To: relay design
Subject: kick-off, miniature plug-in relay

Builders of control cabinets need a miniature plug-in "ice cube" relay with four changeover contacts, so that a 24 V DC controller output can switch separate mains circuits. We plan 500,000 a year.

**Electrical**
- The contacts carry 7 A at 250 V AC on all four poles at once, or 10 A on two.
- The relay draws at most 30 mA at 24 V, any indicator included. It may stay energised all day in air at 40 °C.
- It pulls in at 80% of 24 V and lets go before the supply has fallen to 10%. The coil's switch-off kick must not reach the controller.
- It withstands 2,000 V between coil and contacts and 1,000 V across open contacts, tested to IEC 61810-1.

**Socket (fixed)**
- Fourteen blades, 0.5 x 2.2 mm, reach 6 mm below the socket's face.
- Four columns stand 4.4 mm apart. From the front the rows are normally closed, normally open, common and coil, spaced 4.1, 6.3 and 6.35 mm. The coil uses the outer columns only.
- The body has 28 x 21.5 mm on the socket's face, with the front row 4.4 mm behind the front edge.
- The door leaves 45 mm above that face, in any state of the relay.
- Some customers solder wires to the blades instead.

**Service**
- A technician must see whether the contacts have changed over and, separately, whether the coil has voltage.
- He must be able to work the contacts by hand without a tool, with under 10 N, and leave them operated for a working day.
- A failed relay is pulled out by its body, against up to 40 N, and replaced. Plugged in, it is IP20.

**Our shop**
We make small electromechanical parts. Our winders fill at most 0.7 of a coil's space with copper, and we run continuously fed coils at no more than 6 A/mm². Our press tools can't bend a tongue out of a strip without a cut gap beside it.

## Design

**Fourteen blades under one magnet**

The socket fixes the plug face, so I start there. The rows take 16.75 mm of the 28 mm length, and the common row stands behind the normally open (NO) row. Both facts shape everything above.

My first thought is a coil standing upright behind the common row. Between the rear wall and that row I have about 12 mm. Take off 3 mm of air to the mains parts, 1.5 mm of iron and a 6 mm tube round the core, and 0.75 mm is left for wire on each side. That is far too little. I lay the coil down above the terminals instead, with its axis 12.7 mm over the base's deck. There it can be 14 mm across.

The moving contacts must work between the NO and normally closed (NC) rows. I could root each spring arm in its common terminal and push it with a card, which saves a flexible lead. But the NO terminal stands in the way, and the coil fills the space above. So the arms hang from the armature at the front, and each takes its current through a silicone-covered AWG20 lead welded at both ends.

The armature rocks on the end of the yoke. A hinge pin would add a clearance in the magnetic path, and a plain edge does not. The contacts hang 19.9 mm below this edge and the pole's centre 10 mm below it, so the contacts move twice as far as the iron. At 2.2 degrees they travel 0.76 mm. The fixed faces stand 1.9 mm apart and the moving contact is 1.45 mm thick, which leaves an open gap of 0.45 mm. The arms take up the other 0.3 mm by bending, and that gives force and wipe.

**Half a watt to move four contacts**

The lamp takes 3 mA, so the coil may have 27 mA, or 0.65 W. The winding space is 11.95 x 4 mm. Current density there rises with the root of the power, and at a copper fill of 0.65, 0.65 W would need about 6.2 A/mm², over our limit. I settle on 7,800 turns of 0.071 mm wire: 1,090 ohms, 22 mA, 0.53 W and 5.6 A/mm². The fill is 7,800 x 0.00396 / 47.8 = 0.65.

That gives 172 ampere-turns, so the air gap has to be short. It is 10 mm x sin 2.2° plus 0.05 mm, or 0.43 mm. I estimate a pull of about 2.5 N after losses in iron and joints. The return spring pulls 3.5 N at 2.5 mm above the hinge, which asks for 3.5 x 2.5 / 10 = 0.9 N at the pole. The same spring presses the four NC contacts: 3.5 x 2.5 / 19.9 / 4 = 0.11 N each. That is light, but more spring would cost pull-in at low voltage.

Yoke and armature are stamped from DC01 steel, 1.5 and 1.2 mm thick, and the core is cold-headed from C10C. The spring needs a post on the yoke. I lance it out of the yoke's top, with gaps beside its root because our tools need them. The waist keeps (12 - 2) x 1.5 = 15 mm² of iron, close to the core's 15.9 mm². A brass pin in the armature stands 0.05 mm proud, so leftover magnetism can't hold it.

**Keeping mains away from the coil**

The carrier joins the arms to the armature and insulates them from it. It is moulded in PBT-GF30 round four stamped beryllium copper arms, and its studs are headed over the armature with a sheet of aramid paper between. A shield on it stands round three sides of the armature's tail and the spring's eye. The base, also PBT-GF30, has a fence round the yoke's foot. Neighbouring terminals are 1.8 mm apart, so a PA6 arc barrier slides in from the front with 0.8 mm partitions that reach into grooves in the base.

Terminals are stamped brass, each with a 1 mm solder hole. Their shoulders stand on the deck, and a lug is staked out under the base. The contacts are silver rivets, headed from wire.

**A hand and an eye on the armature**

For manual operation I put a small lever in a well in the clear cover, over a sliding tappet that presses a ledge on the carrier. A rigid tappet looks simplest. But the ledge is 7 mm from the hinge and the contacts are 19.9 mm from it, so an error of 0.1 mm at the ledge becomes 0.3 mm at the contacts, which is all the bend they have. I give the tappet a hairpin foot in polycarbonate that yields. Locking drives it down 1.35 mm: about 0.4 mm takes up play and swings the armature in, and the foot absorbs the rest.

The position indicator is an orange rocker. A hook on the carrier works it 2.9 mm above its foot, and its head, 15.6 mm up, moves about 1.5 mm under a 0.7 mm window in the white top plate. An LED beneath a lens in the cover shows coil voltage. It shares a small board with its resistor and a freewheel diode, which takes the coil's kick.

The cover is moulded in clear PC with 1 mm walls. Three barbs 0.29 mm high snap under the base; they are low, but their holding faces are square. Unless a trial shows that they strip off the mould's core, they need a slope, or the tool needs slides. The other small plastic pieces are PA6 mouldings. The M2.5 x 5 screw is bought.

**Building it**

1. Rivet the fixed contacts to their terminals, push the base over the blades and stake them. Weld the leads to the common terminals.
2. Build the magnet: yoke, holder and wound bobbin, with the core pushed through and riveted. Glue in the lamp board.
3. Add the armature with its carrier, and hook on the spring.
4. Lower the magnet onto the base and drive the screw from below.
5. Weld the leads to the arms, solder the coil and the lamp's wires, and set the gaps by bending the fixed terminals, which still stand open.
6. Slide in the barrier and drop in the flag.
7. Stake the top plate to the cover, lay the cover on its roof with lever and tappet in the well, and push the relay in until it snaps. Run epoxy along the long sides and let it cure.

**What holds and what is still open**

- Plug face: met. The blades follow the grid and reach 6.0 mm below the cover's rim.
- Body: met, at 27.7 x 20.7 mm of 28 x 21.5 mm, with the front row 4.25 mm behind the edge. It is 37.1 mm high at rest, about 40.7 mm with the lever locked up and 41.4 mm while it swings, under the door's 45 mm.
- Supply current: met, at 25 of 30 mA with the lamp.
- Winding and press limits: met, at 5.6 of 6 A/mm², a fill of 0.65 of 0.7 and a gap on each side of the post's root.
- Energised all day at 40 °C: to be tested. I estimate that the coil's 0.53 W warms it by about 28 K. The loaded contacts' heat comes on top and has to be worked out.
- Pull-in at 80%: to be tested. With the coil at 68 °C its current falls to 0.8 / 1.19 = 0.67 of the rated value, and the estimated 2.5 N to 1.1 N, against a load of 0.9 N. That sum must still take in the contacts' heat and the leads' stiffness. Wire of 0.067 mm would draw 2 mA less, but its pull is weaker by a factor of (0.071 / 0.067)⁴ = 1.26. It would leave 0.92 N in a hot relay, which is no real margin.
- Release above 10%: to be tested, as the thicker wire also holds harder.
- Switch-off kick: met, as the diode across the coil takes it. But the coil now has a polarity, and a reversed supply runs straight through the diode. A plus is therefore cut through the white top plate, straight above the coil blade that takes it, A1. The diode's cathode goes to that blade.
- 7 A on four poles, 10 A on two: to be tested. The NC force is only 0.11 N, and each arm narrows to 0.43 mm² at its anchor hole, which makes 24 A/mm² at 10 A. If they overheat, the arms must be wider, and spring and magnet stronger.
- 2,000 V and 1,000 V: to be tested. On the plug face, the shortest air path between contacts and magnet is about 3 mm, from the screw's head to a common blade. Inside, the winding comes within 2.9 mm of the common terminals. This is basic insulation, and the open gap is no isolating switch. I have to ask the buyer whether his 24 V side needs reinforced insulation.
- Coil voltage: met, as the LED is wired across the coil.
- Contact position: to be tested. The flag covers its window with about 0.4 mm to spare and clears it by 0.45 mm, but 0.05 mm of play each way at its foot and in the hook can shift its head by almost 0.5 mm. The window must shrink to 0.5 mm, centred in the travel, which leaves 0.52 mm each way.
- Hand force: estimated at 4.5 N, to be tested.
- Locking for a day: to be tested. The hairpin stays under strain and its creep isn't worked out yet, so the lock is for fault finding and not for months.
- 40 N pull: to be tested. The barbs overlap the base by 0.24 mm over 3 x 4 mm, so they bear 14 MPa, and the walls may spread. A cover that comes off in the hand bares mains parts, so its long sides are also bonded to the base with epoxy, clear of the barrier's open peg slots at the front. This adds a curing step.
- IP20: met. The lever's slot, 1.8 mm wide, is the widest way in, and IP20 allows up to 12.5 mm.
- Soldered wires: every blade has a hole, but whether the base and the coil's joints bear the soldering heat is to be tested.
- 500,000 a year: to be shown in a pilot run. Nearly every piece is moulded, stamped, headed, wound or bent on tooling. Setting the gaps is the step that needs skill.

design.py (build123d, millimetres) builds the pieces and their assembly, and ends with product, the parts list, where each made piece names the folder of its shop programs. Its other words: bodies: what moves as one, the first standing still; joins: how the copies of a body hold; joints: a tree, each at 0 in the pose drawn; holds_by: the pair that keeps a setting, or hand, or load; stops: copies that meet at the end of a range; couples: gears, screws, belts and cables; followers: pushed along until they touch; springs: their two ends; order: each copy with the way it comes from, and how far; show: about six seconds of the product at work; stands: false if it is held, hung or bolted down; mounted: what a wall, door or bench holds; flexes: a piece that bends as the hinge; bends: pressed aside as the other moves; in_place: wound, tied or threaded where it sits; yearly: how many are made in a year; spec: the ratings, loads, sizes and flows of such a product; turn: leaves its place by turning; tools: tool points with their payload; harnesses: wires and cables with their ends, holds and runs, cut to length. Part 1 of 2:

FILE: design.py
"""Plug-in relay with four changeover contacts, a 24 V DC coil, test lever, flag and lamp."""
from math import cos, radians, sin, tan

from build123d import *


DRAFT = 0.5
LIGHT_PRESS = 0.03  # of thin metal in a moulding
PLAY = 0.1  # of mouldings that move in each other
ON_FLOOR, HANGING = (Align.CENTER, Align.CENTER, Align.MIN), (Align.CENTER, Align.CENTER, Align.MAX)

# Plug face: miniature 14-blade relay socket
BLADE_W, BLADE_T, BLADE_L, SOLDER_HOLE_Z = 2.2, 0.5, 6.4, 1.6
POLE_PITCH = 4.4
POLES = [POLE_PITCH * k for k in (-1.5, -0.5, 0.5, 1.5)]
BETWEEN_POLES = [-POLE_PITCH, 0, POLE_PITCH]
COIL_X = -7.15
COMMON_X = COIL_X + 6.35
NO_X = COMMON_X + 6.3
NC_X = NO_X + 4.1

# Base and terminals
BASE_L, BASE_W, BASE_T, BASE_RELIEF, REBATE = 25.6, 18.6, 4.2, 0.3, 0.6
DECK = BLADE_L + BASE_T
SCREW_X, SCREW_D, SCREW_L, SCREW_HEAD, SCREW_Z = -6.2, 2.5, 5, 5, 8.6
TAG_W, SMALL_HOLE, STAKE_W, STAKE_H, STAKE_OUT = 2.6, 1, 1.2, 0.35, 0.2
RIB_T, RIB_H, GROOVE = 0.8, 3.7, 1  # ribs and grooves lengthen the creepage between poles, and to the iron
CONTACT_TOP, COMMON_TOP, COIL_TOP, LEAD_Z = 15.2, 13.5, 12.5, 12.2

# Contacts
CONTACT_Z, CONTACT_D, CONTACT_CROWN, RIVET_D = 13.4, 2.4, 0.2, 1.2
FIXED_H, MOVING_H, RIVET_HEAD_D, RIVET_HEAD_H = 0.85, 0.6, 1.9, 0.4

# Magnet; its pieces have their origin on the coil's axis, at the yoke's inner face
MAGNET_X, CORE_Z = -10.5, 23.3
YOKE_T, YOKE_W, YOKE_R, YOKE_K, YOKE_L, YOKE_H = 1.5, 15.6, 0.8, 0.38, 15, 10
YOKE_WAIST, WAIST_X, LUG_L, POST_W, LEG_W, LEG_DEPTH, FOOT_W, FOOT_L = 12, 3.7, 1.1, 2, 2.6, 0.9, 6.4, 7.4
POST_LEAN = 8  # room for the spring's eye behind the post
RELIEF_FROM, RELIEF_X = 25, 1.8  # the reliefs beside the post run from so many degrees into the bend to the top
FOOT_Z = DECK - CORE_Z
TOP_BEND_Z, FOOT_BEND_Z = YOKE_H - YOKE_T - YOKE_R, FOOT_Z + YOKE_T + YOKE_R
COLLAR_H = 1.1  # with the foot, one diameter of thread
CORE_D, POLE_D, POLE_T, RESIDUAL_GAP, STOP_PIN_D, STOP_HEAD_D, PRESS = 4.5, 8, 1, 0.05, 1.5, 2.2, 0.06
TENON_D, TENON_HEAD_D, TENON_HEAD_H = 3.2, 3.9, 0.35
POLE_X = YOKE_L - RESIDUAL_GAP
WEB_T, CHEEK_T, CHEEK_Y, CHEEK_L, CHEEK_TOP, CHEEK_BOTTOM = 0.6, 0.6, 7.9, 3.6, 9, -10.3
FLANGE_T, FLANGE_D, FLANGE_W, TUBE_D, WINDING_D = 0.7, 14.1, 17, 6, 14
WINDING_X = WEB_T + FLANGE_T
WINDING_L = POLE_X - POLE_T - FLANGE_T - WINDING_X
BOSS_W, BOSS_H, BOSS_Z = 1.5, 2.2, -8.1  # for the coil pins
COIL_PIN_D, COIL_PIN_R, COIL_PIN_GRIP, COIL_PIN_L, NOTCH = 0.5, 0.8, 1.7, 2.8, 0.7
COIL_PIN_X, COIL_PIN_DROP = WEB_T + BOSS_W / 2, CORE_Z + BOSS_Z - COIL_TOP + NOTCH - COIL_PIN_D / 2
BOARD_T, BOARD_X, BOARD_BOTTOM, BOARD_TOP, LAMP_TOP = 0.8, 6.8, -4.7, 7.2, 15

# Moving assembly; its pieces have their origin on the hinge, the top edge of the yoke's end
HINGE_X, HINGE_Z, STROKE = MAGNET_X + YOKE_L, CORE_Z + YOKE_H, 2.2
AT_REST = Location((HINGE_X, 0, HINGE_Z), (0, -STROKE, 0))
SPRING_Z, SPRING_D, SPRING_WIRE, HOOK_TOP = 2.5, 3.1, 0.4, 3.9
ARMATURE_T, ARMATURE_W, NECK_TOP, SHEET_T = 1.2, 14, 0.9, 0.4
EYE = SPRING_WIRE  # how far the spring's eyes reach round post and tail
SPRING_X = MAGNET_X - YOKE_T + (YOKE_H + SPRING_Z - TOP_BEND_Z) * tan(radians(POST_LEAN)) - EYE
SPRING_L = HINGE_X + ARMATURE_T - SPRING_Z * tan(radians(STROKE)) + EYE - SPRING_X
STUDS, STUD_D, STUD_HEAD_D, STUD_HEAD_H, SHEET_HOLE = [(-3.3, -5.2), (3.3, -5.2)], 1.8, 2.6, 0.5, 3
CARRIER_X, CARRIER_T, CARRIER_W, CARRIER_TOP, CARRIER_BOTTOM = ARMATURE_T + SHEET_T, 1.5, 17.5, 1.8, -8.4
BLOCK_TOP, BLOCK_X, BLOCK_W, RIB_X, EAR_X = -3.2, 5.3, 17, 4.1, -0.1
ARM_T, ARM_W, ARM_BEND_Z, ARM_BEND, ARM_BEND_R, ARM_TAB, ARM_EYE = 0.25, 2.4, 1.9, 20, 0.75, 1.85, 1
ARM_SET_Z, ARM_SET, ARM_L, ARM_END = -9.4, 3.9, 10.6, 1.5
ARM_X, ARM_MID_R = CARRIER_X + CARRIER_T + ARM_T / 2, ARM_BEND_R + ARM_T / 2
ARM_LEAF = Location((-ARM_MID_R, 0, ARM_SET_Z), (0, ARM_SET, 0)) * Pos(ARM_MID_R, 0, 0)
ARM_TOP = Location((ARM_MID_R, 0, ARM_BEND_Z), (0, ARM_BEND, 0)) * Pos(-ARM_MID_R, 0, 0)
ARM_ANCHOR_Z, ARM_ANCHOR_D = -6.5, 0.7
WING_T, FIN_T, FIN_X, FIN_Y, FIN_Z = 0.8, 0.8, 2.1, 7.8, -14.8
SHIELD_X, SHIELD_Y, SHIELD_T, SHIELD_TOP = 2, 1.7, 0.8, 5  # room for the spring's round eye, and 3 mm of air from it to the arms
LEDGE_X, LEDGE_T, LEDGE_W, LEDGE_SHIFT = 7, 1.2, 2.6, 0.4  # for the tappet's toe, which slides as its foot yields
HOOK_T, HOOK_SIDE, HOOK_R = 0.8, 0.7, 0.5  # for the flag; rounded like the cover's corner
LEDGE_Z = CARRIER_BOTTOM + LEDGE_T

# Arc barrier and flag
BARRIER_X, BARRIER_T, BARRIER_W, BARRIER_H, GUARD_H, GUARD_L, GUARD_T, GUARD_FLARE = 11, 1, 17, 12.9, 4.2, 5.8, 0.6, 0.4
PARTITION_L, PARTITION_H, NOTCH_X, NOTCH_W = 6.4, 6.9, 7.3, 1.6
PEG_D, PEG_Y, PEG_HEAD_D, PEG_HEAD_H = 1.2, 6.6, 2.2, 0.45
FLAG_Y, FLAG_Z, FLAG_T, FLAG_W, KNUCKLE_D, FLAG_KNEE, FLAG_LEAN = 7.3, 22.8, 0.7, 1.1, 1, 7, 1.2
FLAG_HEAD_Y, FLAG_HEAD_W, FLAG_HEAD_L, SLIT_W, SLIT_MARGIN = 7.15, 2.6, 1.6, 0.7, 0.45
KNUCKLE = (AT_REST * Pos(BLOCK_X + (KNUCKLE_D + PLAY) / 2, FLAG_Y, LEDGE_Z - LEDGE_T / 2)).position
FLAG_X, FLAG_RATIO = KNUCKLE.X, (HINGE_Z - KNUCKLE.Z) / (KNUCKLE.Z - FLAG_Z)

# Cover; heights from its rim
LENGTH, WIDTH, HEIGHT, RIM_Z = 27.7, 20.7, 36.7, 6
WALL, STEP, SKIRT_H, ROOF_H, PLATE_T, PLATE_L, PLATE_W = 1, 0.3, 5.3, 33.7, 1, 25, 18.4
PANEL_L, CHANNEL_W, CHANNEL_H, CATCH, CATCH_L, COAMING_H, COAMING_X = 21.4, 6.4, 21.1, 0.29, 4, 36.1, 13.25
LENS_AT, LENS_W = (-7.6, 6.7), 2.8
PLATE_PEGS, PLATE_PEG_D, PLATE_HEAD_D, PLATE_HEAD_H = [(-1.5, -7.4), (-1.5, 7.4)], 1.6, 2.6, 0.8

# Test lever and tappet: two mouldings that go into the cover's well from below and share its two grooves
PIVOT_X, PIVOT_Y, PIVOT_Z, LEVER_T, HANDLE_L, PIP_H = 10.8, -2.7, 40.5, 1.6, 6.6, 0.35
HANDLE_TOP = RIM_Z + HEIGHT - PIVOT_Z
TILT, LIFT = 12, 105
TRUNNION_D, TRUNNION_L, CAM_H, CAM_HEEL, LOBE_R = 1.7, 2.65, 1, 1.25, 0.7
TOE_GAP, LOCK_DROP, TAPPET_TRAVEL = 0.1, 1.35, 1.6
TOE_R, FOOT_T, FOOT_REACH, LEG_ROOT, LEG_TIP, BOW_T, BOW_R, HEEL_W = 0.5, 1.6, 7.8, 1.7, 1, 2.2, 0.7, 1.2
TOE_Z = (AT_REST * Pos(LEDGE_X, 0, LEDGE_Z)).position.Z + TOE_GAP
WELL_Z, GUIDE_Z = 34.5, 32
TAPPET_Z = PIVOT_Z - CAM_H
SOLE = (RIM_Z + ROOF_H - PIVOT_Z + (HANDLE_L - 0.3) * sin(radians(TILT))) / cos(radians(TILT))  # the handle's underside
PUSH = PIVOT_Z + SOLE - RIM_Z - ROOF_H  # until the handle lands on the roof
SLOT_W = LEVER_T + 2 * PLAY
SLOT_X, SLOT_NEAR = PIVOT_X - SLOT_W / 2, PIVOT_Y - 1.8  # room for the lobe past the centre
SLOT_FAR = PIVOT_Y + (HANDLE_TOP - (RIM_Z + COAMING_H - PIVOT_Z) * cos(radians(LIFT))) / sin(radians(LIFT))  # stops the lifted handle


def mirrored(half):
    """The corners (u, v, radius) of an outline that is symmetric about u = 0."""
    return half + [(-u, v, r) for u, v, r in reversed(half)]


def outline(corners):
    """A face from its corners (u, v, radius)."""
    with BuildSketch() as face:
        Polygon(*[(u, v) for u, v, _ in corners], align=None)
        for u, v, radius in corners:
            if radius:
                fillet(face.vertices().sort_by_distance((u, v, 0))[0], radius)
    return face.sketch


def stake_head(stud_d, head_d, head_h, headed):
    """Diameter and height of a stud's end: its head, or the plain length that the head is formed from."""
    return (head_d, head_h) if headed else (stud_d, head_h * (head_d / stud_d) ** 2)


def terminal_outline(top, notched=False):
    notch = [(COIL_PIN_D / 2 + 0.05, top, 0.2), (COIL_PIN_D / 2 + 0.05, top - NOTCH, 0.25)] * notched
    return mirrored([(BLADE_W / 2, 0, 0.5), (BLADE_W / 2, DECK, 0), (TAG_W / 2, DECK, 0), (TAG_W / 2, top, 0.4), *notch])


def make_terminal(corners, holes, underside, staked):
    """Its shoulders stand on the deck; a lug is staked out under the base."""
    with BuildPart() as terminal:
        with BuildSketch(Plane.YZ):
            add(outline(corners))
            for d, z in [(SMALL_HOLE, SOLDER_HOLE_Z), *holes]:
                with Locations((0, z)):
                    Circle(d / 2, mode=Mode.SUBTRACT)
        extrude(amount=BLADE_T / 2, both=True)
        for x, mode in ((BLADE_T / 2, Mode.ADD), (-BLADE_T / 2, Mode.SUBTRACT)) * staked:
            with Locations((x, 0, underside)):
                Box(STAKE_OUT, STAKE_W, STAKE_H, align=(Align.MIN, Align.CENTER, Align.MAX), mode=mode)
    return terminal.part


def make_contact_terminal(staked=True):
    return make_terminal(terminal_outline(CONTACT_TOP), [(RIVET_D, CONTACT_Z)], BLADE_L, staked)


def make_common_terminal(staked=True):
    return make_terminal(terminal_outline(COMMON_TOP), [(SMALL_HOLE, LEAD_Z)], BLADE_L + BASE_RELIEF, staked)


def make_coil_terminal(staked=True):
    return make_terminal(terminal_outline(COIL_TOP, notched=True), [], BLADE_L, staked)


CONTACT_PLACES = [Pos(x, y) for x in (NO_X, NC_X) for y in POLES]
FIXED_PLACES = [Location((x + way * BLADE_T / 2, y, CONTACT_Z), (0, way * 90, 0)) for x, way in ((NO_X, 1), (NC_X, -1)) for y in POLES]
COMMON_PLACES = [Pos(COMMON_X, y) for y in POLES]
COIL_PLACES = [Pos(COIL_X, y) for y in (POLES[0], POLES[-1])]


def make_contact(height, grip, tail_d, tail_h, crowned_tail):
    """A rivet with a crowned head on z = 0 and its tail set under the strip."""
    head_r, shank_r, end = CONTACT_D / 2, RIVET_D / 2, -grip - tail_h
    with BuildPart() as contact:
        with BuildSketch(Plane.XZ):
            with BuildLine():
                rim = Polyline((head_r, height - CONTACT_CROWN), (head_r, 0), (shank_r, 0), (shank_r, -grip),
                               (tail_d / 2, -grip), (tail_d / 2, end + CONTACT_CROWN * crowned_tail))
                TangentArc((0, height), rim @ 0, tangent=(1, 0))
                if crowned_tail:
                    TangentArc((0, end), rim @ 1, tangent=(1, 0))
                else:
                    Line((0, end), rim @ 1)
                Line((0, end), (0, height))
            make_face()
        revolve(axis=Axis.Z)
    return contact.part


def make_fixed_contact():
    return make_contact(FIXED_H, BLADE_T, RIVET_HEAD_D, RIVET_HEAD_H, crowned_tail=False)


def make_moving_contact():
    return make_contact(MOVING_H, ARM_T, CONTACT_D, MOVING_H, crowned_tail=True)


CATCH_PLACES = [Location((0, WIDTH / 2 - WALL, 0), (0, 0, 90)), Location((0, WALL - WIDTH / 2, 0), (0, 0, -90)), Pos(LENGTH / 2 - WALL, 0)]
PEG_X = BARRIER_X + BARRIER_T / 2


def make_base():
    """Origin on the plug face."""
    fence_x, fence_y = MAGNET_X + FOOT_L + 0.15, FOOT_W / 2 + 0.15
    with BuildPart() as base:
        with BuildSketch():
            RectangleRounded(BASE_L, BASE_W, 0.4)
        extrude(amount=BASE_T, taper=DRAFT)
        with BuildSketch():  # shallow field between the contact rows and the pads of the coil blades
            add(outline([(u, v, r) for v, u, r in mirrored([(4, -BASE_L / 2, 0), (4, -4, 0.3), (BASE_W / 2, -4, 0), (BASE_W / 2, 4.4, 0)])]))
        extrude(amount=BASE_RELIEF, mode=Mode.SUBTRACT)
        with BuildSketch(Plane.XY.offset(BASE_T)):  # fence round the yoke's foot, and ribs between the common terminals
            with Locations((fence_x + RIB_T, 0)):
                Rectangle(7, 2 * POLE_PITCH + RIB_T, align=(Align.MAX, Align.CENTER))
            with Locations((fence_x, 0)):
                Rectangle(7, 2 * fence_y, align=(Align.MAX, Align.CENTER), mode=Mode.SUBTRACT)
            with Locations(*[(fence_x + RIB_T, y) for y in BETWEEN_POLES]):
                Rectangle(4, RIB_T, align=(Align.MIN, Align.CENTER))
        extrude(amount=RIB_H, taper=DRAFT)
        with Locations(*[(BARRIER_X - PARTITION_L - 0.2, y, BASE_T) for y in BETWEEN_POLES]):  # grooves for the barrier's partitions
            Box(BASE_L, RIB_T + 0.1, GROOVE, align=(Align.MIN, Align.CENTER, Align.MAX), mode=Mode.SUBTRACT)
        with Locations(*[(MAGNET_X, side * (YOKE_W - LEG_W) / 2, BASE_T) for side in (-1, 1)]):  # seats; the yoke's legs bear on their ends
            Box(3, LEG_W + 0.1, LEG_DEPTH, align=(Align.MAX, Align.CENTER, Align.MAX), mode=Mode.SUBTRACT)
        with BuildSketch():  # slots for the terminals, and open ones for the barrier's pegs
            with Locations(*CONTACT_PLACES, *COMMON_PLACES, *COIL_PLACES):
                Rectangle(BLADE_T, BLADE_W)
            with Locations((PEG_X + 1, -PEG_Y), (PEG_X + 1, PEG_Y)):
                SlotCenterToCenter(2, PEG_D + 0.1)
        extrude(amount=BASE_T, mode=Mode.SUBTRACT)
        with BuildSketch():  # rebates for the pegs' heads and the cover's catches
            with Locations((PEG_X, -PEG_Y), (PEG_X, PEG_Y)):
                with Locations((-PEG_HEAD_D / 2 - 0.05, 0)):
                    Rectangle(4, PEG_HEAD_D + 0.4, align=(Align.MIN, Align.CENTER))
            with Locations(*CATCH_PLACES):
                Rectangle(2 * CATCH + 0.4, CATCH_L + 0.4)
        extrude(amount=REBATE, mode=Mode.SUBTRACT)
        with Locations(Location((SCREW_X, 0, 0), (180, 0, 0))):
            CounterBoreHole(SCREW_D / 2 + 0.1, SCREW_HEAD / 2 + 0.25, SCREW_Z - BLADE_L)
    return base.part


def make_screw():
    """ISO 7045 M2.5 x 5."""
    with BuildPart() as screw:
        Cylinder(SCREW_HEAD / 2, 2.1, align=ON_FLOOR)
        fillet(screw.edges().sort_by(Axis.Z)[-1], 1.1)
        with BuildSketch(Plane.XY.offset(2.1)):
            Rectangle(2.8, 0.6)
            Rectangle(0.6, 2.8)
        extrude(amount=-1.2, mode=Mode.SUBTRACT)
        Cylinder(SCREW_D / 2, SCREW_L, align=HANGING)
    return screw.part


def make_arc_barrier(headed=True):
    """Origin on the deck, at the inner face of its wall. It slides in from the front once the contacts are set."""
    with BuildPart() as barrier:
        Box(BARRIER_T, BARRIER_W, BARRIER_H, align=(Align.MIN, Align.CENTER, Align.MIN))
        with BuildSketch(Plane.YZ) as partitions:  # between the poles, and down into the base's grooves
            with Locations(*[(y, PARTITION_H) for y in BETWEEN_POLES]):
                Rectangle(RIB_T, PARTITION_H + GROOVE - 0.1, align=(Align.CENTER, Align.MAX))
        extrude(amount=-PARTITION_L, taper=DRAFT)
        extrude(partitions.sketch, BARRIER_T)
        for side in (-1, 1):  # guards, which flare to pass the carrier's fins
            with BuildSketch(Plane.XY.offset(BARRIER_H - GUARD_H)):
                Polygon(*[(x, side * (BARRIER_W / 2 + y)) for x, y in
                          ((0, 0), (-GUARD_L, GUARD_FLARE), (-GUARD_L, GUARD_FLARE - GUARD_T), (0, -GUARD_T))][::side], align=None)
            extrude(amount=GUARD_H)
        with BuildSketch(Plane.XZ):  # wide enough for the fin's swing
            with Locations((NOTCH_X - BARRIER_X, BARRIER_H)):
                SlotOverall(5, NOTCH_W, rotation=90)
        extrude(amount=BARRIER_W, both=True, mode=Mode.SUBTRACT)
        with Locations((0, BARRIER_W / 2, BARRIER_H)):  # cradle in which the flag rocks
            Box(1.5, 2.4, 2.3, align=Align.MAX)
        with BuildSketch(Plane.XZ.offset(-FLAG_Y)):
            with Locations((FLAG_X - BARRIER_X, FLAG_Z - DECK + 2)):
                SlotCenterToCenter(4, KNUCKLE_D + PLAY, rotation=90)
        extrude(amount=(FLAG_W + PLAY) / 2, both=True, mode=Mode.SUBTRACT)
        head_d, head_h = stake_head(PEG_D, PEG_HEAD_D, PEG_HEAD_H, headed)
        with Locations(*[(BARRIER_T / 2, y, REBATE - BASE_T) for y in (-PEG_Y, PEG_Y)]):
            Cylinder(PEG_D / 2, BASE_T - REBATE, align=ON_FLOOR)
            Cylinder(head_d / 2, head_h, align=HANGING)
    return barrier.part


def make_flag():
    """A stiff rocker: its round foot, the origin, stands in the barrier, and the carrier's hook works its knuckle"""
    neck, knuckle = RIM_Z + ROOF_H - WALL - 0.3 - FLAG_T - FLAG_Z, KNUCKLE.Z - FLAG_Z
    front = [(FLAG_T / 2, 0), (FLAG_T / 2, knuckle), (FLAG_LEAN, FLAG_KNEE), (FLAG_LEAN, neck)]
    with BuildPart() as flag:
        with BuildSketch(Plane.XZ):
            Polygon(*front, *[(x - FLAG_T, z) for x, z in reversed(front)], align=None)
            with Locations((0, 0), (0, knuckle)):
                Circle(KNUCKLE_D / 2)
        extrude(amount=FLAG_W / 2, both=True)
        with Locations((FLAG_LEAN, FLAG_HEAD_Y - FLAG_Y, neck)):
            Box(FLAG_HEAD_L, FLAG_HEAD_W, FLAG_T, align=(Align.MAX, Align.CENTER, Align.MIN))
    return flag.part


def hook_post(z):
    """Corners of a post that stands above height z, notched for the spring's hook."""
    side = POST_W / 2
    return [(side, z + SPRING_Z - 0.7, 0), (side - 0.3, z + SPRING_Z, 0.7), (side, z + SPRING_Z + 0.7, 0), (side, z + HOOK_TOP, 0.5)]


def allowance(angle):
    """The length of a bend of the yoke in the flat."""
    return radians(angle) * (YOKE_R + YOKE_K * YOKE_T)


RELIEF_Y, LEG_Y = POST_W / 2 + YOKE_T, YOKE_W / 2 - LEG_W
YOKE_POST = hook_post(YOKE_H - 0.3)
YOKE_LEG = [(FOOT_W / 2, -9, 0.95), (LEG_Y, -9, 0.95), (LEG_Y, FOOT_Z - LEG_DEPTH, 0.4), (YOKE_W / 2, FOOT_Z - LEG_DEPTH, 0.4)]
YOKE_TOP = [(YOKE_W / 2, WAIST_X, 0.75), (YOKE_WAIST / 2, WAIST_X, 0.75), (YOKE_WAIST / 2, 12.8, 0.75), (YOKE_W / 2, 12.8, 0.75),
            (YOKE_W / 2, YOKE_L + LUG_L, 0.5), (YOKE_WAIST / 2, YOKE_L + LUG_L, 0.5), (YOKE_WAIST / 2, YOKE_L, 0)]
YOKE_WINDOW = [(RELIEF_Y, RELIEF_X, 0.7), (POST_W / 2, RELIEF_X, 0),  # the post is lanced out, so that the flux keeps 15 mm2 of iron
               *[(u, z + allowance(POST_LEAN - 90) - TOP_BEND_Z + YOKE_R, r) for u, z, r in YOKE_POST]]
YOKE_FOOT = (FOOT_W / 2, FOOT_L, 1.5)


def make_yoke():
    top_bend = Axis((YOKE_R, 0, TOP_BEND_Z), (0, 1, 0))
    with BuildPart() as yoke:
        with BuildSketch(Plane.YZ):  # back, with two legs
            add(outline(mirrored([(FOOT_W / 2, FOOT_BEND_Z, 0), *YOKE_LEG, (YOKE_W / 2, TOP_BEND_Z, 0)])))
            Circle(TENON_D / 2, mode=Mode.SUBTRACT)
        extrude(amount=-YOKE_T)
        with BuildSketch(Plane.XY.offset(TOP_BEND_Z)):  # bend to the top
            Rectangle(YOKE_T, YOKE_W, align=(Align.MAX, Align.CENTER))
            Rectangle(2 * YOKE_T, POST_W, mode=Mode.SUBTRACT)
        revolve(axis=top_bend, revolution_arc=90)
        with BuildSketch(Plane(Pos(top_bend.position) * Rot(Y=RELIEF_FROM) * Plane.YZ.location)):  # reliefs beside the post
            with Locations(*[(side * (RELIEF_Y - YOKE_T / 2), 0) for side in (-1, 1)]):
                RectangleRounded(YOKE_T, 3 * YOKE_T, 0.7, align=(Align.CENTER, Align.MIN))
        extrude(amount=-2 * YOKE_T, mode=Mode.SUBTRACT)
        with BuildSketch(Plane.XY.offset(TOP_BEND_Z)):  # post for the spring
            Rectangle(YOKE_T, POST_W, align=(Align.MAX, Align.CENTER))
        revolve(axis=top_bend, revolution_arc=POST_LEAN)
        with BuildSketch(Plane(Pos(top_bend.position) * Rot(Y=POST_LEAN) * Pos(-top_bend.position) * Plane.YZ.location)):
            add(outline(mirrored([(POST_W / 2, TOP_BEND_Z, 0), *YOKE_POST])))
        extrude(amount=-YOKE_T)
        with BuildSketch(Plane.XY.offset(YOKE_H - YOKE_T)):  # top, with the hinge edge between two lugs
            add(outline(mirrored([*reversed(YOKE_WINDOW), (RELIEF_Y, YOKE_R, 0), (YOKE_W / 2, YOKE_R, 0), *YOKE_TOP])), rotation=-90)
        with BuildSketch(Plane.XY.offset(FOOT_Z)):  # foot
            add(outline(mirrored([(FOOT_W / 2, YOKE_R, 0), YOKE_FOOT])), rotation=-90)
        extrude(amount=YOKE_T, dir=(0, 0, 1))
        with Locations((SCREW_X - MAGNET_X, 0, FOOT_Z)):  # drawn collar, tapped M2.5
            Cylinder((SCREW_D + YOKE_T) / 2, YOKE_T + COLLAR_H, align=ON_FLOOR)
            Cylinder(SCREW_D / 2, YOKE_T + COLLAR_H, align=ON_FLOOR, mode=Mode.SUBTRACT)
        with BuildSketch(Plane.XY.offset(FOOT_BEND_Z)):
            Rectangle(YOKE_T, FOOT_W, align=(Align.MAX, Align.CENTER))
        revolve(axis=Axis((YOKE_R, 0, FOOT_BEND_Z), (0, -1, 0)), revolution_arc=90)
    return yoke.part


def make_core():
    """Along z, with its shoulder on z = 0."""
    with BuildPart() as core:
        with BuildSketch(Plane.XZ):
            add(outline([(0, -YOKE_T - TENON_HEAD_H, 0), (TENON_HEAD_D / 2, -YOKE_T - TENON_HEAD_H, 0.25), (TENON_HEAD_D / 2, -YOKE_T, 0),
                         (TENON_D / 2, -YOKE_T, 0), (TENON_D / 2, 0, 0), (CORE_D / 2, 0, 0.2), (CORE_D / 2, POLE_X - POLE_T, 0.2),
                         (POLE_D / 2, POLE_X - POLE_T, 0.25), (POLE_D / 2, POLE_X, 0.25), (0, POLE_X, 0)]))
        revolve(axis=Axis.Z)
    return core.part


def make_holder():
    """The blue insulator between yoke and bobbin; its cheeks flank the coil."""
    with BuildPart() as holder:
        with BuildSketch(Plane.YZ):  # reaches down the yoke's legs, behind the coil pins
            add(outline(mirrored([(LEG_Y, CHEEK_BOTTOM + 0.5, 0.3), (LEG_Y, FOOT_Z + 0.3, 0.2),
                                  (CHEEK_Y, FOOT_Z + 0.3, 0.2), (CHEEK_Y, TOP_BEND_Z, 0)])))
            Circle(CORE_D / 2 + 0.1, mode=Mode.SUBTRACT)
        extrude(amount=WEB_T)
        with BuildSketch(Plane.XZ.offset(CHEEK_Y), Plane.XZ.offset(-CHEEK_Y - CHEEK_T)):
            add(outline([(-YOKE_T, CHEEK_BOTTOM, 0.2), (WEB_T, CHEEK_BOTTOM, 0), (CHEEK_L, -5.6, 0.5),
                         (CHEEK_L, CHEEK_TOP, 0.4), (-YOKE_T, CHEEK_TOP, 0.2)]))
        extrude(amount=CHEEK_T)
        with BuildSketch(Plane.YZ.offset(WEB_T)):  # grooves for the lamp board on the far cheek
            with Locations((CHEEK_Y, (BOARD_TOP + BOARD_BOTTOM) / 2)):
                with GridLocations(0, BOARD_TOP - BOARD_BOTTOM, 1, 2):
                    Rectangle(BOARD_T + 0.75, 1.4, align=(Align.MAX, Align.CENTER))
                Rectangle(BOARD_T + 0.15, BOARD_TOP - BOARD_BOTTOM + 0.2, align=(Align.MAX, Align.CENTER), mode=Mode.SUBTRACT)
        extrude(amount=2.2)
    return holder.part


COIL_PIN_PLACES = [Pos(COIL_PIN_X, y, BOSS_Z) for y in (POLES[0], POLES[-1])]


def make_bobbin():
    top, bottom, bar = YOKE_H - YOKE_T - 0.1, FOOT_Z + 0.1, POLES[-1] + BOSS_W / 2
    with BuildPart() as bobbin:
        with BuildSketch(Plane.YZ.offset(WEB_T)):  # this flange carries the coil pins
            Circle(FLANGE_D / 2)
            add(outline(mirrored([(bar, BOSS_Z, 0), (bar, BOSS_Z + BOSS_H, 0), (5.5, BOSS_Z + BOSS_H, 0.3), (5.5, 0, 0)])))
        with BuildSketch(Plane.YZ.offset(WINDING_X + WINDING_L)):  # this flange shields the coil from the contacts
            add(outline(mirrored([(7, bottom, 0.5), (FLANGE_W / 2, bottom + 2, 1), (FLANGE_W / 2, 5.6, 2), (YOKE_WAIST / 2, top, 1)])))
        extrude(amount=FLANGE_T)
        with BuildSketch(Plane.YZ.offset(WINDING_X)):
            Circle(TUBE_D / 2)
        extrude(amount=WINDING_L)
        with BuildSketch(Plane.YZ.offset(WEB_T)):
            Circle(CORE_D / 2 + 0.05)
        extrude(amount=POLE_X, taper=-DRAFT, mode=Mode.SUBTRACT)
        with Locations(*COIL_PIN_PLACES):
            Box(BOSS_W, BOSS_W, BOSS_H, align=ON_FLOOR)
            Cylinder((COIL_PIN_D - LIGHT_PRESS) / 2, COIL_PIN_GRIP, align=ON_FLOOR, mode=Mode.SUBTRACT)
        with Locations((WINDING_X, 0, -TUBE_D / 2 - 0.05)):  # groove that leads the wire's start in under the layers
            Box(0.2, FLANGE_D, 1, align=Align.MAX, mode=Mode.SUBTRACT)
    return bobbin.part


def make_coil_pin():
    """Origin where it leaves the bobbin. The wire's end is wrapped and dip-soldered on it before it is bent toward its terminal"""
    with BuildPart() as pin:
        with BuildLine(Plane.XZ):
            FilletPolyline((0, COIL_PIN_GRIP), (0, -COIL_PIN_DROP), (COIL_PIN_L, -COIL_PIN_DROP), radius=COIL_PIN_R)
        with BuildSketch(Plane.XY.offset(COIL_PIN_GRIP)):
            Circle(COIL_PIN_D / 2)
        sweep()
    return pin.part


def make_winding():
    """7,800 turns of 0.071 mm wire."""
    with BuildPart() as winding:
        with BuildSketch(Plane.YZ.offset(WINDING_X)):
            Circle(WINDING_D / 2)
            Circle(TUBE_D / 2, mode=Mode.SUBTRACT)
        extrude(amount=WINDING_L)
    return winding.part


BOARD_OUTLINE = [(WEB_T, BOARD_BOTTOM, 0), (BOARD_X, BOARD_BOTTOM, 0), (BOARD_X, LAMP_TOP, 0), (1.6, LAMP_TOP, 0), (1.6, 11.8, 0),
                 (WAIST_X + 0.2, 11.8, 0.5), (WAIST_X + 0.2, BOARD_TOP, 0.5), (WEB_T, BOARD_TOP, 0)]


def make_lamp_board():
    """Carries resistor and diode; its neck passes the yoke's waist and holds the LED under the lens"""
    with BuildPart() as board:
        with BuildSketch():
            add(outline(BOARD_OUTLINE))
        extrude(amount=BOARD_T)
    return board.part


NECK_Y, SHOULDER_Z = YOKE_WAIST / 2 - 0.15, -YOKE_T - 0.3
ARMATURE_OUTLINE = mirrored([(3, -YOKE_H - POLE_D / 2, 1), (ARMATURE_W / 2, -8.5, 1), (ARMATURE_W / 2, SHOULDER_Z, 0.6), (NECK_Y, SHOULDER_Z, 0),
                             (NECK_Y, NECK_TOP, 0.6), (POST_W / 2, NECK_TOP, 0.6), *hook_post(0)])
STOP_PIN_PLACE = Location((0, 0, -YOKE_H), (0, -90, 0))


def make_armature():
    with BuildPart() as armature:
        with BuildSketch(Plane.YZ):
            add(outline(ARMATURE_OUTLINE))
            with Locations(*STUDS):
                Circle(STUD_D / 2 + 0.05, mode=Mode.SUBTRACT)
        extrude(amount=ARMATURE_T)
        with Locations(STOP_PIN_PLACE):
            CounterSinkHole((STOP_PIN_D - PRESS) / 2, STOP_HEAD_D / 2, counter_sink_angle=90)
    return armature.part


def make_residual_pin():
    """Its countersunk head stands proud of the armature, so that leftover magnetism can't hold it"""
    with BuildPart() as pin:
        Cylinder(STOP_PIN_D / 2, ARMATURE_T - 0.1, align=HANGING)
        chamfer(pin.edges().sort_by(Axis.Z)[0], 0.1)
        Cone(STOP_PIN_D / 2, STOP_HEAD_D / 2, (STOP_HEAD_D - STOP_PIN_D) / 2, align=HANGING)
        Cylinder(STOP_HEAD_D / 2, RESIDUAL_GAP, align=ON_FLOOR)
    return pin.part


SHEET_OUTLINE = mirrored([(7.85, -15.6, 0.5), (7.85, -0.1, 0.5)])


def make_insulating_sheet():
    """Parts the arms from the armature"""
    with BuildPart() as sheet:
        with BuildSketch(Plane.YZ.offset(ARMATURE_T)):
            add(outline(SHEET_OUTLINE))
            with Locations(*STUDS):
                Circle(SHEET_HOLE / 2, mode=Mode.SUBTRACT)
        extrude(amount=SHEET_T)
    return sheet.part


def make_contact_arm():
    """Origin in the strip's middle, level with the hinge."""
    with BuildPart() as arm:
        with BuildSketch(Plane.YZ):
            with Locations((0, ARM_SET_Z)):
                Rectangle(ARM_W, ARM_BEND_Z - ARM_SET_Z, align=(Align.CENTER, Align.MIN))
            with Locations((0, ARM_ANCHOR_Z)):  # the carrier flows through it
                Circle(ARM_ANCHOR_D / 2, mode=Mode.SUBTRACT)
        extrude(amount=ARM_T / 2, both=True)
        revolve(arm.faces().sort_by(Axis.Z)[-1], Axis((ARM_MID_R, 0, ARM_BEND_Z), (0, 1, 0)), ARM_BEND)
        extrude(arm.faces().filter_by(GeomType.PLANE).sort_by(Axis.Z)[-1], ARM_TAB)  # the tab, with an eye for the lead's strands
        with Locations(ARM_TOP * Location((0, 0, ARM_EYE), (0, 90, 0))):
            Cylinder(SMALL_HOLE / 2, 2 * ARM_T, mode=Mode.SUBTRACT)
        revolve(arm.faces().sort_by(Axis.Z)[0], Axis((-ARM_MID_R, 0, ARM_SET_Z), (0, 1, 0)), ARM_SET)
        with BuildSketch(Plane(ARM_LEAF * Plane.YZ.location)):  # the leaf that springs
            add(outline(mirrored([(ARM_W / 2, -ARM_L - ARM_END, 0.4), (ARM_W / 2, 0, 0)])))
            with Locations((0, -ARM_L)):
                Circle(RIVET_D / 2, mode=Mode.SUBTRACT)
        extrude(amount=ARM_T / 2, both=True)
    return arm.part


ARM_PLACES = [Pos(ARM_X, y) for y in POLES]


def make_carrier(headed=True):
    face, side, along_x = CARRIER_X + CARRIER_T, CARRIER_W / 2, (Align.MIN, Align.CENTER, Align.MIN)
    hook_l, hook_w = KNUCKLE_D + PLAY + HOOK_T, FLAG_W + PLAY + HOOK_SIDE
    hook = outline([(face - BLOCK_X, 0, 0), (hook_l, 0, 0), (hook_l, hook_w, HOOK_R), (face - BLOCK_X, hook_w, 0)])
    with BuildPart() as carrier:
        with Locations((CARRIER_X, 0, CARRIER_BOTTOM)):
            Box(CARRIER_T, CARRIER_W, CARRIER_TOP - CARRIER_BOTTOM, align=along_x)
            with Locations(*[(0, y, -1.2) for y in BETWEEN_POLES]):  # creepage ribs between the arms
                Box(RIB_X - CARRIER_X, RIB_T, CARRIER_TOP - CARRIER_BOTTOM + 1.6, align=along_x)
        with BuildSketch(Plane.XY.offset(CARRIER_BOTTOM)):  # the front block embeds the arms; its sides taper to run clear of the cover
            add(outline(mirrored([(side, face, 0), (BLOCK_W / 2, BLOCK_X, 0)])), rotation=-90)
        extrude(amount=BLOCK_TOP - CARRIER_BOTTOM)
        with BuildSketch(Plane.XZ.offset(side - WING_T), Plane.XZ.offset(-side)):  # wings beside the armature
            Polygon((EAR_X, CARRIER_TOP), (EAR_X, BLOCK_TOP), (FIN_X, -5.2), (face, -5.2), (face, CARRIER_TOP), align=None)
        with BuildSketch(Plane.XZ.offset(FIN_Y - WING_T), Plane.XZ.offset(-FIN_Y)):  # fins behind the outer arms
            Polygon((FIN_X, CARRIER_BOTTOM), (FIN_X - 0.4, FIN_Z), (FIN_X + FIN_T - 0.4, FIN_Z), (FIN_X + FIN_T, CARRIER_BOTTOM), align=None)
        extrude(amount=WING_T)
        with BuildSketch(Plane.YZ.offset(EAR_X)):  # ears that hang on the yoke's lugs, joined by an eave over the armature's neck
            add(outline([(SHIELD_Y, NECK_TOP + 0.1, 0), (NECK_Y + 0.25, NECK_TOP + 0.1, 0), (NECK_Y + 0.25, 0.05, 0), (side, 0.05, 0),
                         (side, CARRIER_TOP, 0), (SHIELD_Y, CARRIER_TOP, 0)]))
            mirror(about=Plane.YZ)
        extrude(amount=CARRIER_X - EAR_X)
        with BuildSketch(Plane.XY.offset(CARRIER_TOP)):  # shield round the armature's tail
            add(outline(mirrored([(SHIELD_Y, SHIELD_X, 0), (SHIELD_Y, EAR_X, 0), (SHIELD_Y + SHIELD_T, EAR_X, 0),
                                  (SHIELD_Y + SHIELD_T, SHIELD_X + SHIELD_T, SHIELD_T)])), rotation=-90)
        extrude(amount=SHIELD_TOP - CARRIER_TOP)
        with BuildSketch(Plane.XY.offset(LEDGE_Z)):  # on the block's face: a ledge for the tappet's toe, a hook for the flag
            with Locations((BLOCK_X, PIVOT_Y - LEDGE_SHIFT)):
                Rectangle(LEDGE_X - BLOCK_X, LEDGE_W, align=along_x[:2])
            with Locations((BLOCK_X, FLAG_Y - FLAG_W / 2)):
                add(hook)
                Rectangle(KNUCKLE_D + PLAY, FLAG_W + PLAY, align=Align.MIN, mode=Mode.SUBTRACT)
        extrude(amount=-LEDGE_T)
        head_d, head_h = stake_head(STUD_D, STUD_HEAD_D, STUD_HEAD_H, headed)
        for d, start, end in ((SHEET_HOLE - 0.1, ARMATURE_T, CARRIER_X), (STUD_D, 0, ARMATURE_T), (head_d, -head_h, 0)):
            with BuildSketch(Plane.YZ.offset(start)):
                with Locations(*STUDS):
                    Circle(d / 2)
            extrude(amount=end - start)
        add([place * make_contact_arm() for place in ARM_PLACES], mode=Mode.SUBTRACT)
    return carrier.part


def make_return_spring():
    with BuildPart() as spring:
        with BuildSketch():
            Circle(SPRING_D / 2)
            Circle(SPRING_D / 2 - SPRING_WIRE, mode=Mode.SUBTRACT)
        extrude(amount=SPRING_L)
    return spring.part


def inset(height):
    """How far the cover's walls have drawn in at that height."""
    return height * tan(radians(DRAFT))


def cover_form(wall):
    """The cover's outer form, or with its wall the room inside."""
    top = ROOF_H - wall if wall else ROOF_H + PLATE_T - 0.1
    with BuildPart() as form:
        for length, width, x, height, outside, inside in (
                (LENGTH, WIDTH, 0, DECK - RIM_Z if wall else SKIRT_H, 1.2, 0.4),  # skirt
                (LENGTH - 2 * STEP, WIDTH - 2 * STEP, 0, top, 1.2, 0.85),  # body
                (PANEL_L, WIDTH, 0, top, 0.7, 0.85),  # side panels
                (LENGTH / 2, CHANNEL_W, -LENGTH / 4, CHANNEL_H - wall, 0.4, 0.4)):  # channel for the core's rivet
            with BuildPart() as block:
                with BuildSketch():
                    with Locations((x, 0)):
                        RectangleRounded(length - 2 * wall, width - 2 * wall, inside if wall else outside)
                extrude(amount=height, taper=DRAFT)
                if height == top:
                    fillet(block.edges().group_by(Axis.Z)[-1], wall / 2 if wall else 0.35)
    return form.part


def make_cover():
    ceiling, front_x, pivot = ROOF_H - WALL, SLOT_X + SLOT_W, PIVOT_Z - RIM_Z
    near, catch = inset(ROOF_H + PLATE_T) + STEP + 0.45 - WIDTH / 2, BLADE_L + REBATE - RIM_Z - 0.15
    with BuildPart() as cover:
        add(cover_form(0))
        add(cover_form(WALL), mode=Mode.SUBTRACT)
        with BuildSketch(Plane.XY.offset(ROOF_H)):  # seat of the top plate, open at the lever's handle
            RectangleRounded(PLATE_L + 0.3, PLATE_W + 0.3, 0.5)
            with Locations((PIVOT_X, -PLATE_W / 2)):
                Rectangle(SLOT_W, 3)
        extrude(amount=PLATE_T, mode=Mode.SUBTRACT)
        with BuildSketch(Plane.XY.offset(ROOF_H)):  # lens over the lamp
            with Locations(LENS_AT):
                RectangleRounded(LENS_W, LENS_W, 0.2)
        extrude(amount=PLATE_T + 0.2)
        with BuildSketch(Plane.XY.offset(ROOF_H)):  # coaming round the lever
            add(outline([(SLOT_X - WALL, near - 0.1, 0), (SLOT_X, near - 0.1, 0), (SLOT_X, SLOT_FAR, 0), (front_x, SLOT_FAR, 0),
                         (front_x, near + 0.2, 0), (COAMING_X, near + 0.2, 0.4), (COAMING_X, SLOT_FAR + WALL, 0.3),
                         (SLOT_X - WALL, SLOT_FAR + WALL, 0.8)]))
        extrude(amount=COAMING_H - ROOF_H)
        for near_y, bottom in ((SLOT_NEAR - WALL, WELL_Z), (PIVOT_Y + 0.5, GUIDE_Z)):  # the well; its far half guides the tappet further down
            with BuildSketch(Plane.XY.offset(ceiling)):
                with Locations((SLOT_X - WALL, near_y)):
                    Rectangle(SLOT_W + 2 * WALL, SLOT_FAR + WALL - near_y, align=Align.MIN)
            extrude(amount=bottom - RIM_Z - ceiling, taper=DRAFT)
        with BuildSketch(Plane.XY.offset(ROOF_H)):
            with Locations((SLOT_X, SLOT_NEAR)):
                Rectangle(SLOT_W, SLOT_FAR - SLOT_NEAR, align=Align.MIN)
        extrude(amount=GUIDE_Z - RIM_Z - ROOF_H, taper=-DRAFT, mode=Mode.SUBTRACT)
        with BuildSketch(Plane.XY.offset(pivot)):  # grooves for the tappet; their round ends bear the lever's trunnions
            with Locations((PIVOT_X, PIVOT_Y)):
                Rectangle(TRUNNION_L + 1.5 * PLAY, TRUNNION_D + PLAY)
        extrude(amount=GUIDE_Z - PIVOT_Z, taper=-DRAFT, mode=Mode.SUBTRACT)
        with Locations(Location((PIVOT_X, PIVOT_Y, pivot), (0, 90, 0))):
            Cylinder((TRUNNION_D + PLAY) / 2, TRUNNION_L + 1.5 * PLAY, mode=Mode.SUBTRACT)
        with Locations(*[(x, y, ROOF_H) for x, y in PLATE_PEGS]):
            Hole(PLATE_PEG_D / 2 + 0.075, WALL)
        with BuildSketch(*[Plane(place * Plane.XZ.location) for place in CATCH_PLACES]):  # barbs that snap under the base
            Polygon((0.1, 0), (0.1, catch), (-CATCH, catch), (-CATCH, catch - 0.1), (0, 0), align=None)
        extrude(amount=CATCH_L / 2, both=True)
    return cover.part


def make_top_plate(headed=True):
    half_l, half_w, corner_x, corner_y = PLATE_L / 2, PLATE_W / 2, SLOT_X - WALL - 0.15, SLOT_FAR + WALL + 0.15
    with BuildPart() as plate:
        with BuildSketch():
            add(outline([(-half_l, -half_w, 0.5), (corner_x, -half_w, 0.2), (corner_x, corner_y, 0.8), (half_l, corner_y, 0.2),
                         (half_l, half_w, 0.5), (-half_l, half_w, 0.5)]))
            with Locations(LENS_AT):
                RectangleRounded(LENS_W + 0.3, LENS_W + 0.3, 0.2, mode=Mode.SUBTRACT)
            with Locations((COIL_X, POLES[0])):  # a plus above the coil blade that takes it, A1
                Rectangle(3, 0.8, mode=Mode.SUBTRACT)
                Rectangle(0.8, 3, mode=Mode.SUBTRACT)
            with Locations((FLAG_X + FLAG_LEAN - FLAG_HEAD_L - SLIT_MARGIN, FLAG_HEAD_Y)):
                slit = Rectangle(SLIT_W, FLAG_HEAD_W, align=(Align.MAX, Align.CENTER), mode=Mode.SUBTRACT)
        extrude(amount=PLATE_T)
        with BuildSketch(Plane.XY.offset(0.6)):  # the flag's window widens upward
            add(slit)
        with BuildSketch(Plane.XY.offset(PLATE_T)):
            with Locations((10.3, 6.2)):
                Rectangle(2.8, 5)
        loft(mode=Mode.SUBTRACT)
        head_d, head_h = stake_head(PLATE_PEG_D, PLATE_HEAD_D, PLATE_HEAD_H, headed)
        with Locations(*[(x, y, -WALL) for x, y in PLATE_PEGS]):  # staked under the roof
            Cylinder(PLATE_PEG_D / 2, WALL, align=ON_FLOOR)
            Cylinder(head_d / 2, head_h, align=HANGING)
    return plate.part


def make_test_lever():
    """Origin on its pivot. Pressed down, it tests the contacts; lifted, its lobe passes the centre and locks them."""
    lock = [((CAM_H + LOCK_DROP + z * cos(radians(LIFT))) / sin(radians(LIFT)), z, LOBE_R) for z in (-CAM_H, HANDLE_TOP)]
    with BuildPart() as lever:
        with BuildSketch(Plane.YZ):
            add(outline([(-HANDLE_L, SOLE, 0.3), (-CAM_HEEL, SOLE, 0.1), (-CAM_HEEL, -CAM_H, 0.5), *lock, (-HANDLE_L, HANDLE_TOP, 0.3)]))
        extrude(amount=LEVER_T / 2, both=True)
        with BuildSketch(Plane.YZ):  # pip on the handle
            with Locations((-0.6, HANDLE_TOP + PIP_H - 1.5)):
                Circle(1.5)
                Rectangle(3, 1.5, align=(Align.CENTER, Align.MAX), mode=Mode.SUBTRACT)
        extrude(amount=LEVER_T / 2 - 0.2, both=True)
        with Locations((0, -4.1, HANDLE_TOP)):  # hollow for a finger nail
            Box(0.8, 3.8, 0.4, mode=Mode.SUBTRACT)
        Cylinder(TRUNNION_D / 2, TRUNNION_L, rotation=(0, 90, 0))  # trunnions
    return lever.part


def make_tappet():
    """A stub in the cover's well; origin on its top face, under the lever's pivot."""
    half, far = TRUNNION_D / 2, CAM_H + LOCK_DROP
    guided, toe, heel = (z - TAPPET_Z for z in (GUIDE_Z + 0.3, TOE_Z, DECK + BARRIER_H + TAPPET_TRAVEL))
    top, sole, bow = guided - 0.6, toe + 0.4, FOOT_REACH - BOW_T
    with BuildPart() as tappet:
        Box(TRUNNION_L, TRUNNION_D, -guided, align=HANGING)
        with BuildSketch(Plane.YZ):  # head
            add(outline([(-CAM_HEEL, 0, 0.1), (-CAM_HEEL, -0.8, 0), (-half, -1.2, 0), (half, -1.8, 0), (far, -0.8, 0.2), (far, 0, 0.1)]))
        extrude(amount=LEVER_T / 2, both=True)
        with BuildSketch(Plane.YZ.offset(TRUNNION_L / 2)):  # hairpin foot: its toe, in line with the guide, presses the carrier, which also lifts it back
            add(outline([(-half, guided, 0), (-half, top - LEG_TIP, 0.3), (bow, top - LEG_ROOT, BOW_R), (bow, sole + LEG_ROOT, BOW_R),
                         (0, toe + 2 * TOE_R, 0), (0, sole, 0), (FOOT_REACH - HEEL_W, sole, BOW_R), (FOOT_REACH - HEEL_W, heel, 0.2),
                         (FOOT_REACH, heel, 0.2), (FOOT_REACH, top, BOW_T), (half, top, 0.3), (half, guided, 0)]))
            with Locations((0, toe + TOE_R)):
                Circle(TOE_R)
        extrude(amount=-FOOT_T)
    return tappet.part

MAGNET = Pos(MAGNET_X, 0, CORE_Z)

if __name__ == "__main__":
    contact_terminal, common_terminal, coil_terminal = make_contact_terminal(), make_common_terminal(), make_coil_terminal()
    fixed_contact, moving_contact, arm, coil_pin = make_fixed_contact(), make_moving_contact(), make_contact_arm(), make_coil_pin()
    assembly = Compound(children=[
        Location((0, 0, BLADE_L)) * make_base(),  # Base-1
        *[place * contact_terminal for place in CONTACT_PLACES],  # Contact terminal
        *[place * common_terminal for place in COMMON_PLACES],  # Common terminal
        *[place * coil_terminal for place in COIL_PLACES],  # Coil terminal
        *[place * fixed_contact for place in FIXED_PLACES],  # Fixed contact
        Location((BARRIER_X, 0, DECK)) * make_arc_barrier(),  # Arc barrier-1
        Location((FLAG_X, FLAG_Y, FLAG_Z)) * make_flag(),  # Flag-1
        Location((SCREW_X, 0, SCREW_Z), (180, 0, 0)) * make_screw(),  # Screw-1
        MAGNET * make_yoke(),  # Yoke-1
        MAGNET * make_holder(),  # Holder-1
        MAGNET * make_bobbin(),  # Bobbin-1
        *[MAGNET * place * coil_pin for place in COIL_PIN_PLACES],  # Coil pin
        MAGNET * make_winding(),  # Winding-1
        MAGNET * Rot(Y=90) * make_core(),  # Core-1
        MAGNET * Location((0, CHEEK_Y, 0), (90, 0, 0)) * make_lamp_board(),  # Lamp board-1
        AT_REST * make_armature(),  # Armature-1
        AT_REST * STOP_PIN_PLACE * make_residual_pin(),  # Residual pin-1
        AT_REST * make_insulating_sheet(),  # Insulating sheet-1
        AT_REST * make_carrier(),  # Carrier-1
        *[AT_REST * place * arm for place in ARM_PLACES],  # Contact arm
        *[AT_REST * place * ARM_LEAF * Location((ARM_T / 2, 0, -ARM_L), (0, 90, 0)) * moving_contact for place in ARM_PLACES],  # Moving contact
        Location((SPRING_X, 0, HINGE_Z + SPRING_Z), (0, 90, 90)) * make_return_spring(),  # Return spring-1
        Location((0, 0, RIM_Z)) * make_cover(),  # Cover-1
        Location((0, 0, RIM_Z + ROOF_H)) * make_top_plate(),  # Top plate-1
        Location((PIVOT_X, PIVOT_Y, PIVOT_Z)) * make_test_lever(),  # Test lever-1
        Location((PIVOT_X, PIVOT_Y, TAPPET_Z)) * make_tappet(),  # Tappet-1
    ])


def copies(piece, first, last):
    return [f"{piece}-{k}" for k in range(first, last + 1)]


def at_rest(x, y, z):
    """A point of the moving assembly, in the product's frame."""
    return list((AT_REST * Pos(x, y, z)).position)


def made(folder, material, finish, **more):
    return {"folder": folder, "material": material, "finish": finish, **more}


TERMINALS = copies("Contact terminal", 1, 8) + copies("Common terminal", 1, 4) + copies("Coil terminal", 1, 2)
ARMS, MOVING_CONTACTS, FIXED_CONTACTS = copies("Contact arm", 1, 4), copies("Moving contact", 1, 4), copies("Fixed contact", 1, 8)
COIL_PINS = copies("Coil pin", 1, 2)
UP, DOWN, FRONT, REAR = [0, 0, 1], [0, 0, -1], [1, 0, 0], [-1, 0, 0]


def wire(name, after, first, second, way, size, amps, net=None):
    """A single wire between two ends, led along the points of its way."""
    return {"name": name, "after": after, "ends": {"a": first, "b": second}, "runs": [["a", *way, "b"]],
            "wires": [[net or name, "a.1", "b.1", size, amps]]}


def end(copy, by, at, out, **more):
    return {"on": copy, "by": by, "at": list(at), "out": out, **more}


def pole_lead(k):
    """The flexible lead from an arm's tab, down beside the coil, to its common terminal. At both ends its strands are
    hooked through an eye and welded, at the terminal before the magnet goes in. Silicone AWG20 bears 12 A, or 9.7 among four."""
    y, side, outer = POLES[k], 1 if POLES[k] > 0 else -1, k in (0, 3)
    length, way, out = ((28, [(3, 7.1, 36.3), (0.4, 7.7, 33), (-0.4, 7.9, 28), (0, 7.9, 21)], (0.1, 0.25)) if outer else
                        (33, [(4.5, 4, 36.9), (1.5, 4.9, 36.9), (-1.5, 6.2, 35.4), (-2.4, 7.8, 30), (-2, 7.7, 21), (-1.1, 5.6, 16.6)], (-0.05, 0.55)))
    eye = (AT_REST * ARM_PLACES[k] * ARM_TOP * Pos(-ARM_T / 2, 0 if outer else side * SMALL_HOLE / 2, ARM_EYE)).position
    tab = end(ARMS[k], "weld", eye, [-1, side * (0.05 if outer else 0.5), 0.05], after="Screw-1")
    tag = end(f"Common terminal-{k + 1}", "weld", (COMMON_X, y + side * (0 if outer else 0.2), COMMON_TOP), [out[0], side * out[1], 1])
    return wire(f"Pole {k + 1}", "Base-1", tab, tag, [length, *[[u, side * v, z] for u, v, z in way]], "AWG20 silicone grey", 10)


def coil_end(k, side):
    """An end of the winding's own wire, skeined, wrapped round its pin and dip-soldered on the winder"""
    start = end("Winding-1", "lead", (MAGNET_X + 3.3, side * 5.2, CORE_Z - 4.4), [0, side * 0.4, -1])
    pin = end(f"Coil pin-{k}", "solder", (MAGNET_X + COIL_PIN_X + COIL_PIN_D / 2, side * POLES[-1], CORE_Z + BOSS_Z - 1.5), [1, 0, 1])
    return wire(f"Coil A{k}", "Winding-1", start, pin, [6], "AWG36 orange", 0.022, f"A{k}")


def lamp_wire(k, y, out, way):
    """From a pad of the lamp board to a coil terminal"""
    pad = {"board": "Lamp board-1", "ref": f"J{k}", "out": [0, -0.2, -1]}
    return wire(f"Lamp A{k}", "Screw-1", pad, end(f"Coil terminal-{k}", "solder", (COIL_X, y, COIL_TOP), out), way, "AWG36 white", 0.003, f"A{k}")


product = {
    "name": "Plug-in ice cube relay",
    "yearly": 500000,
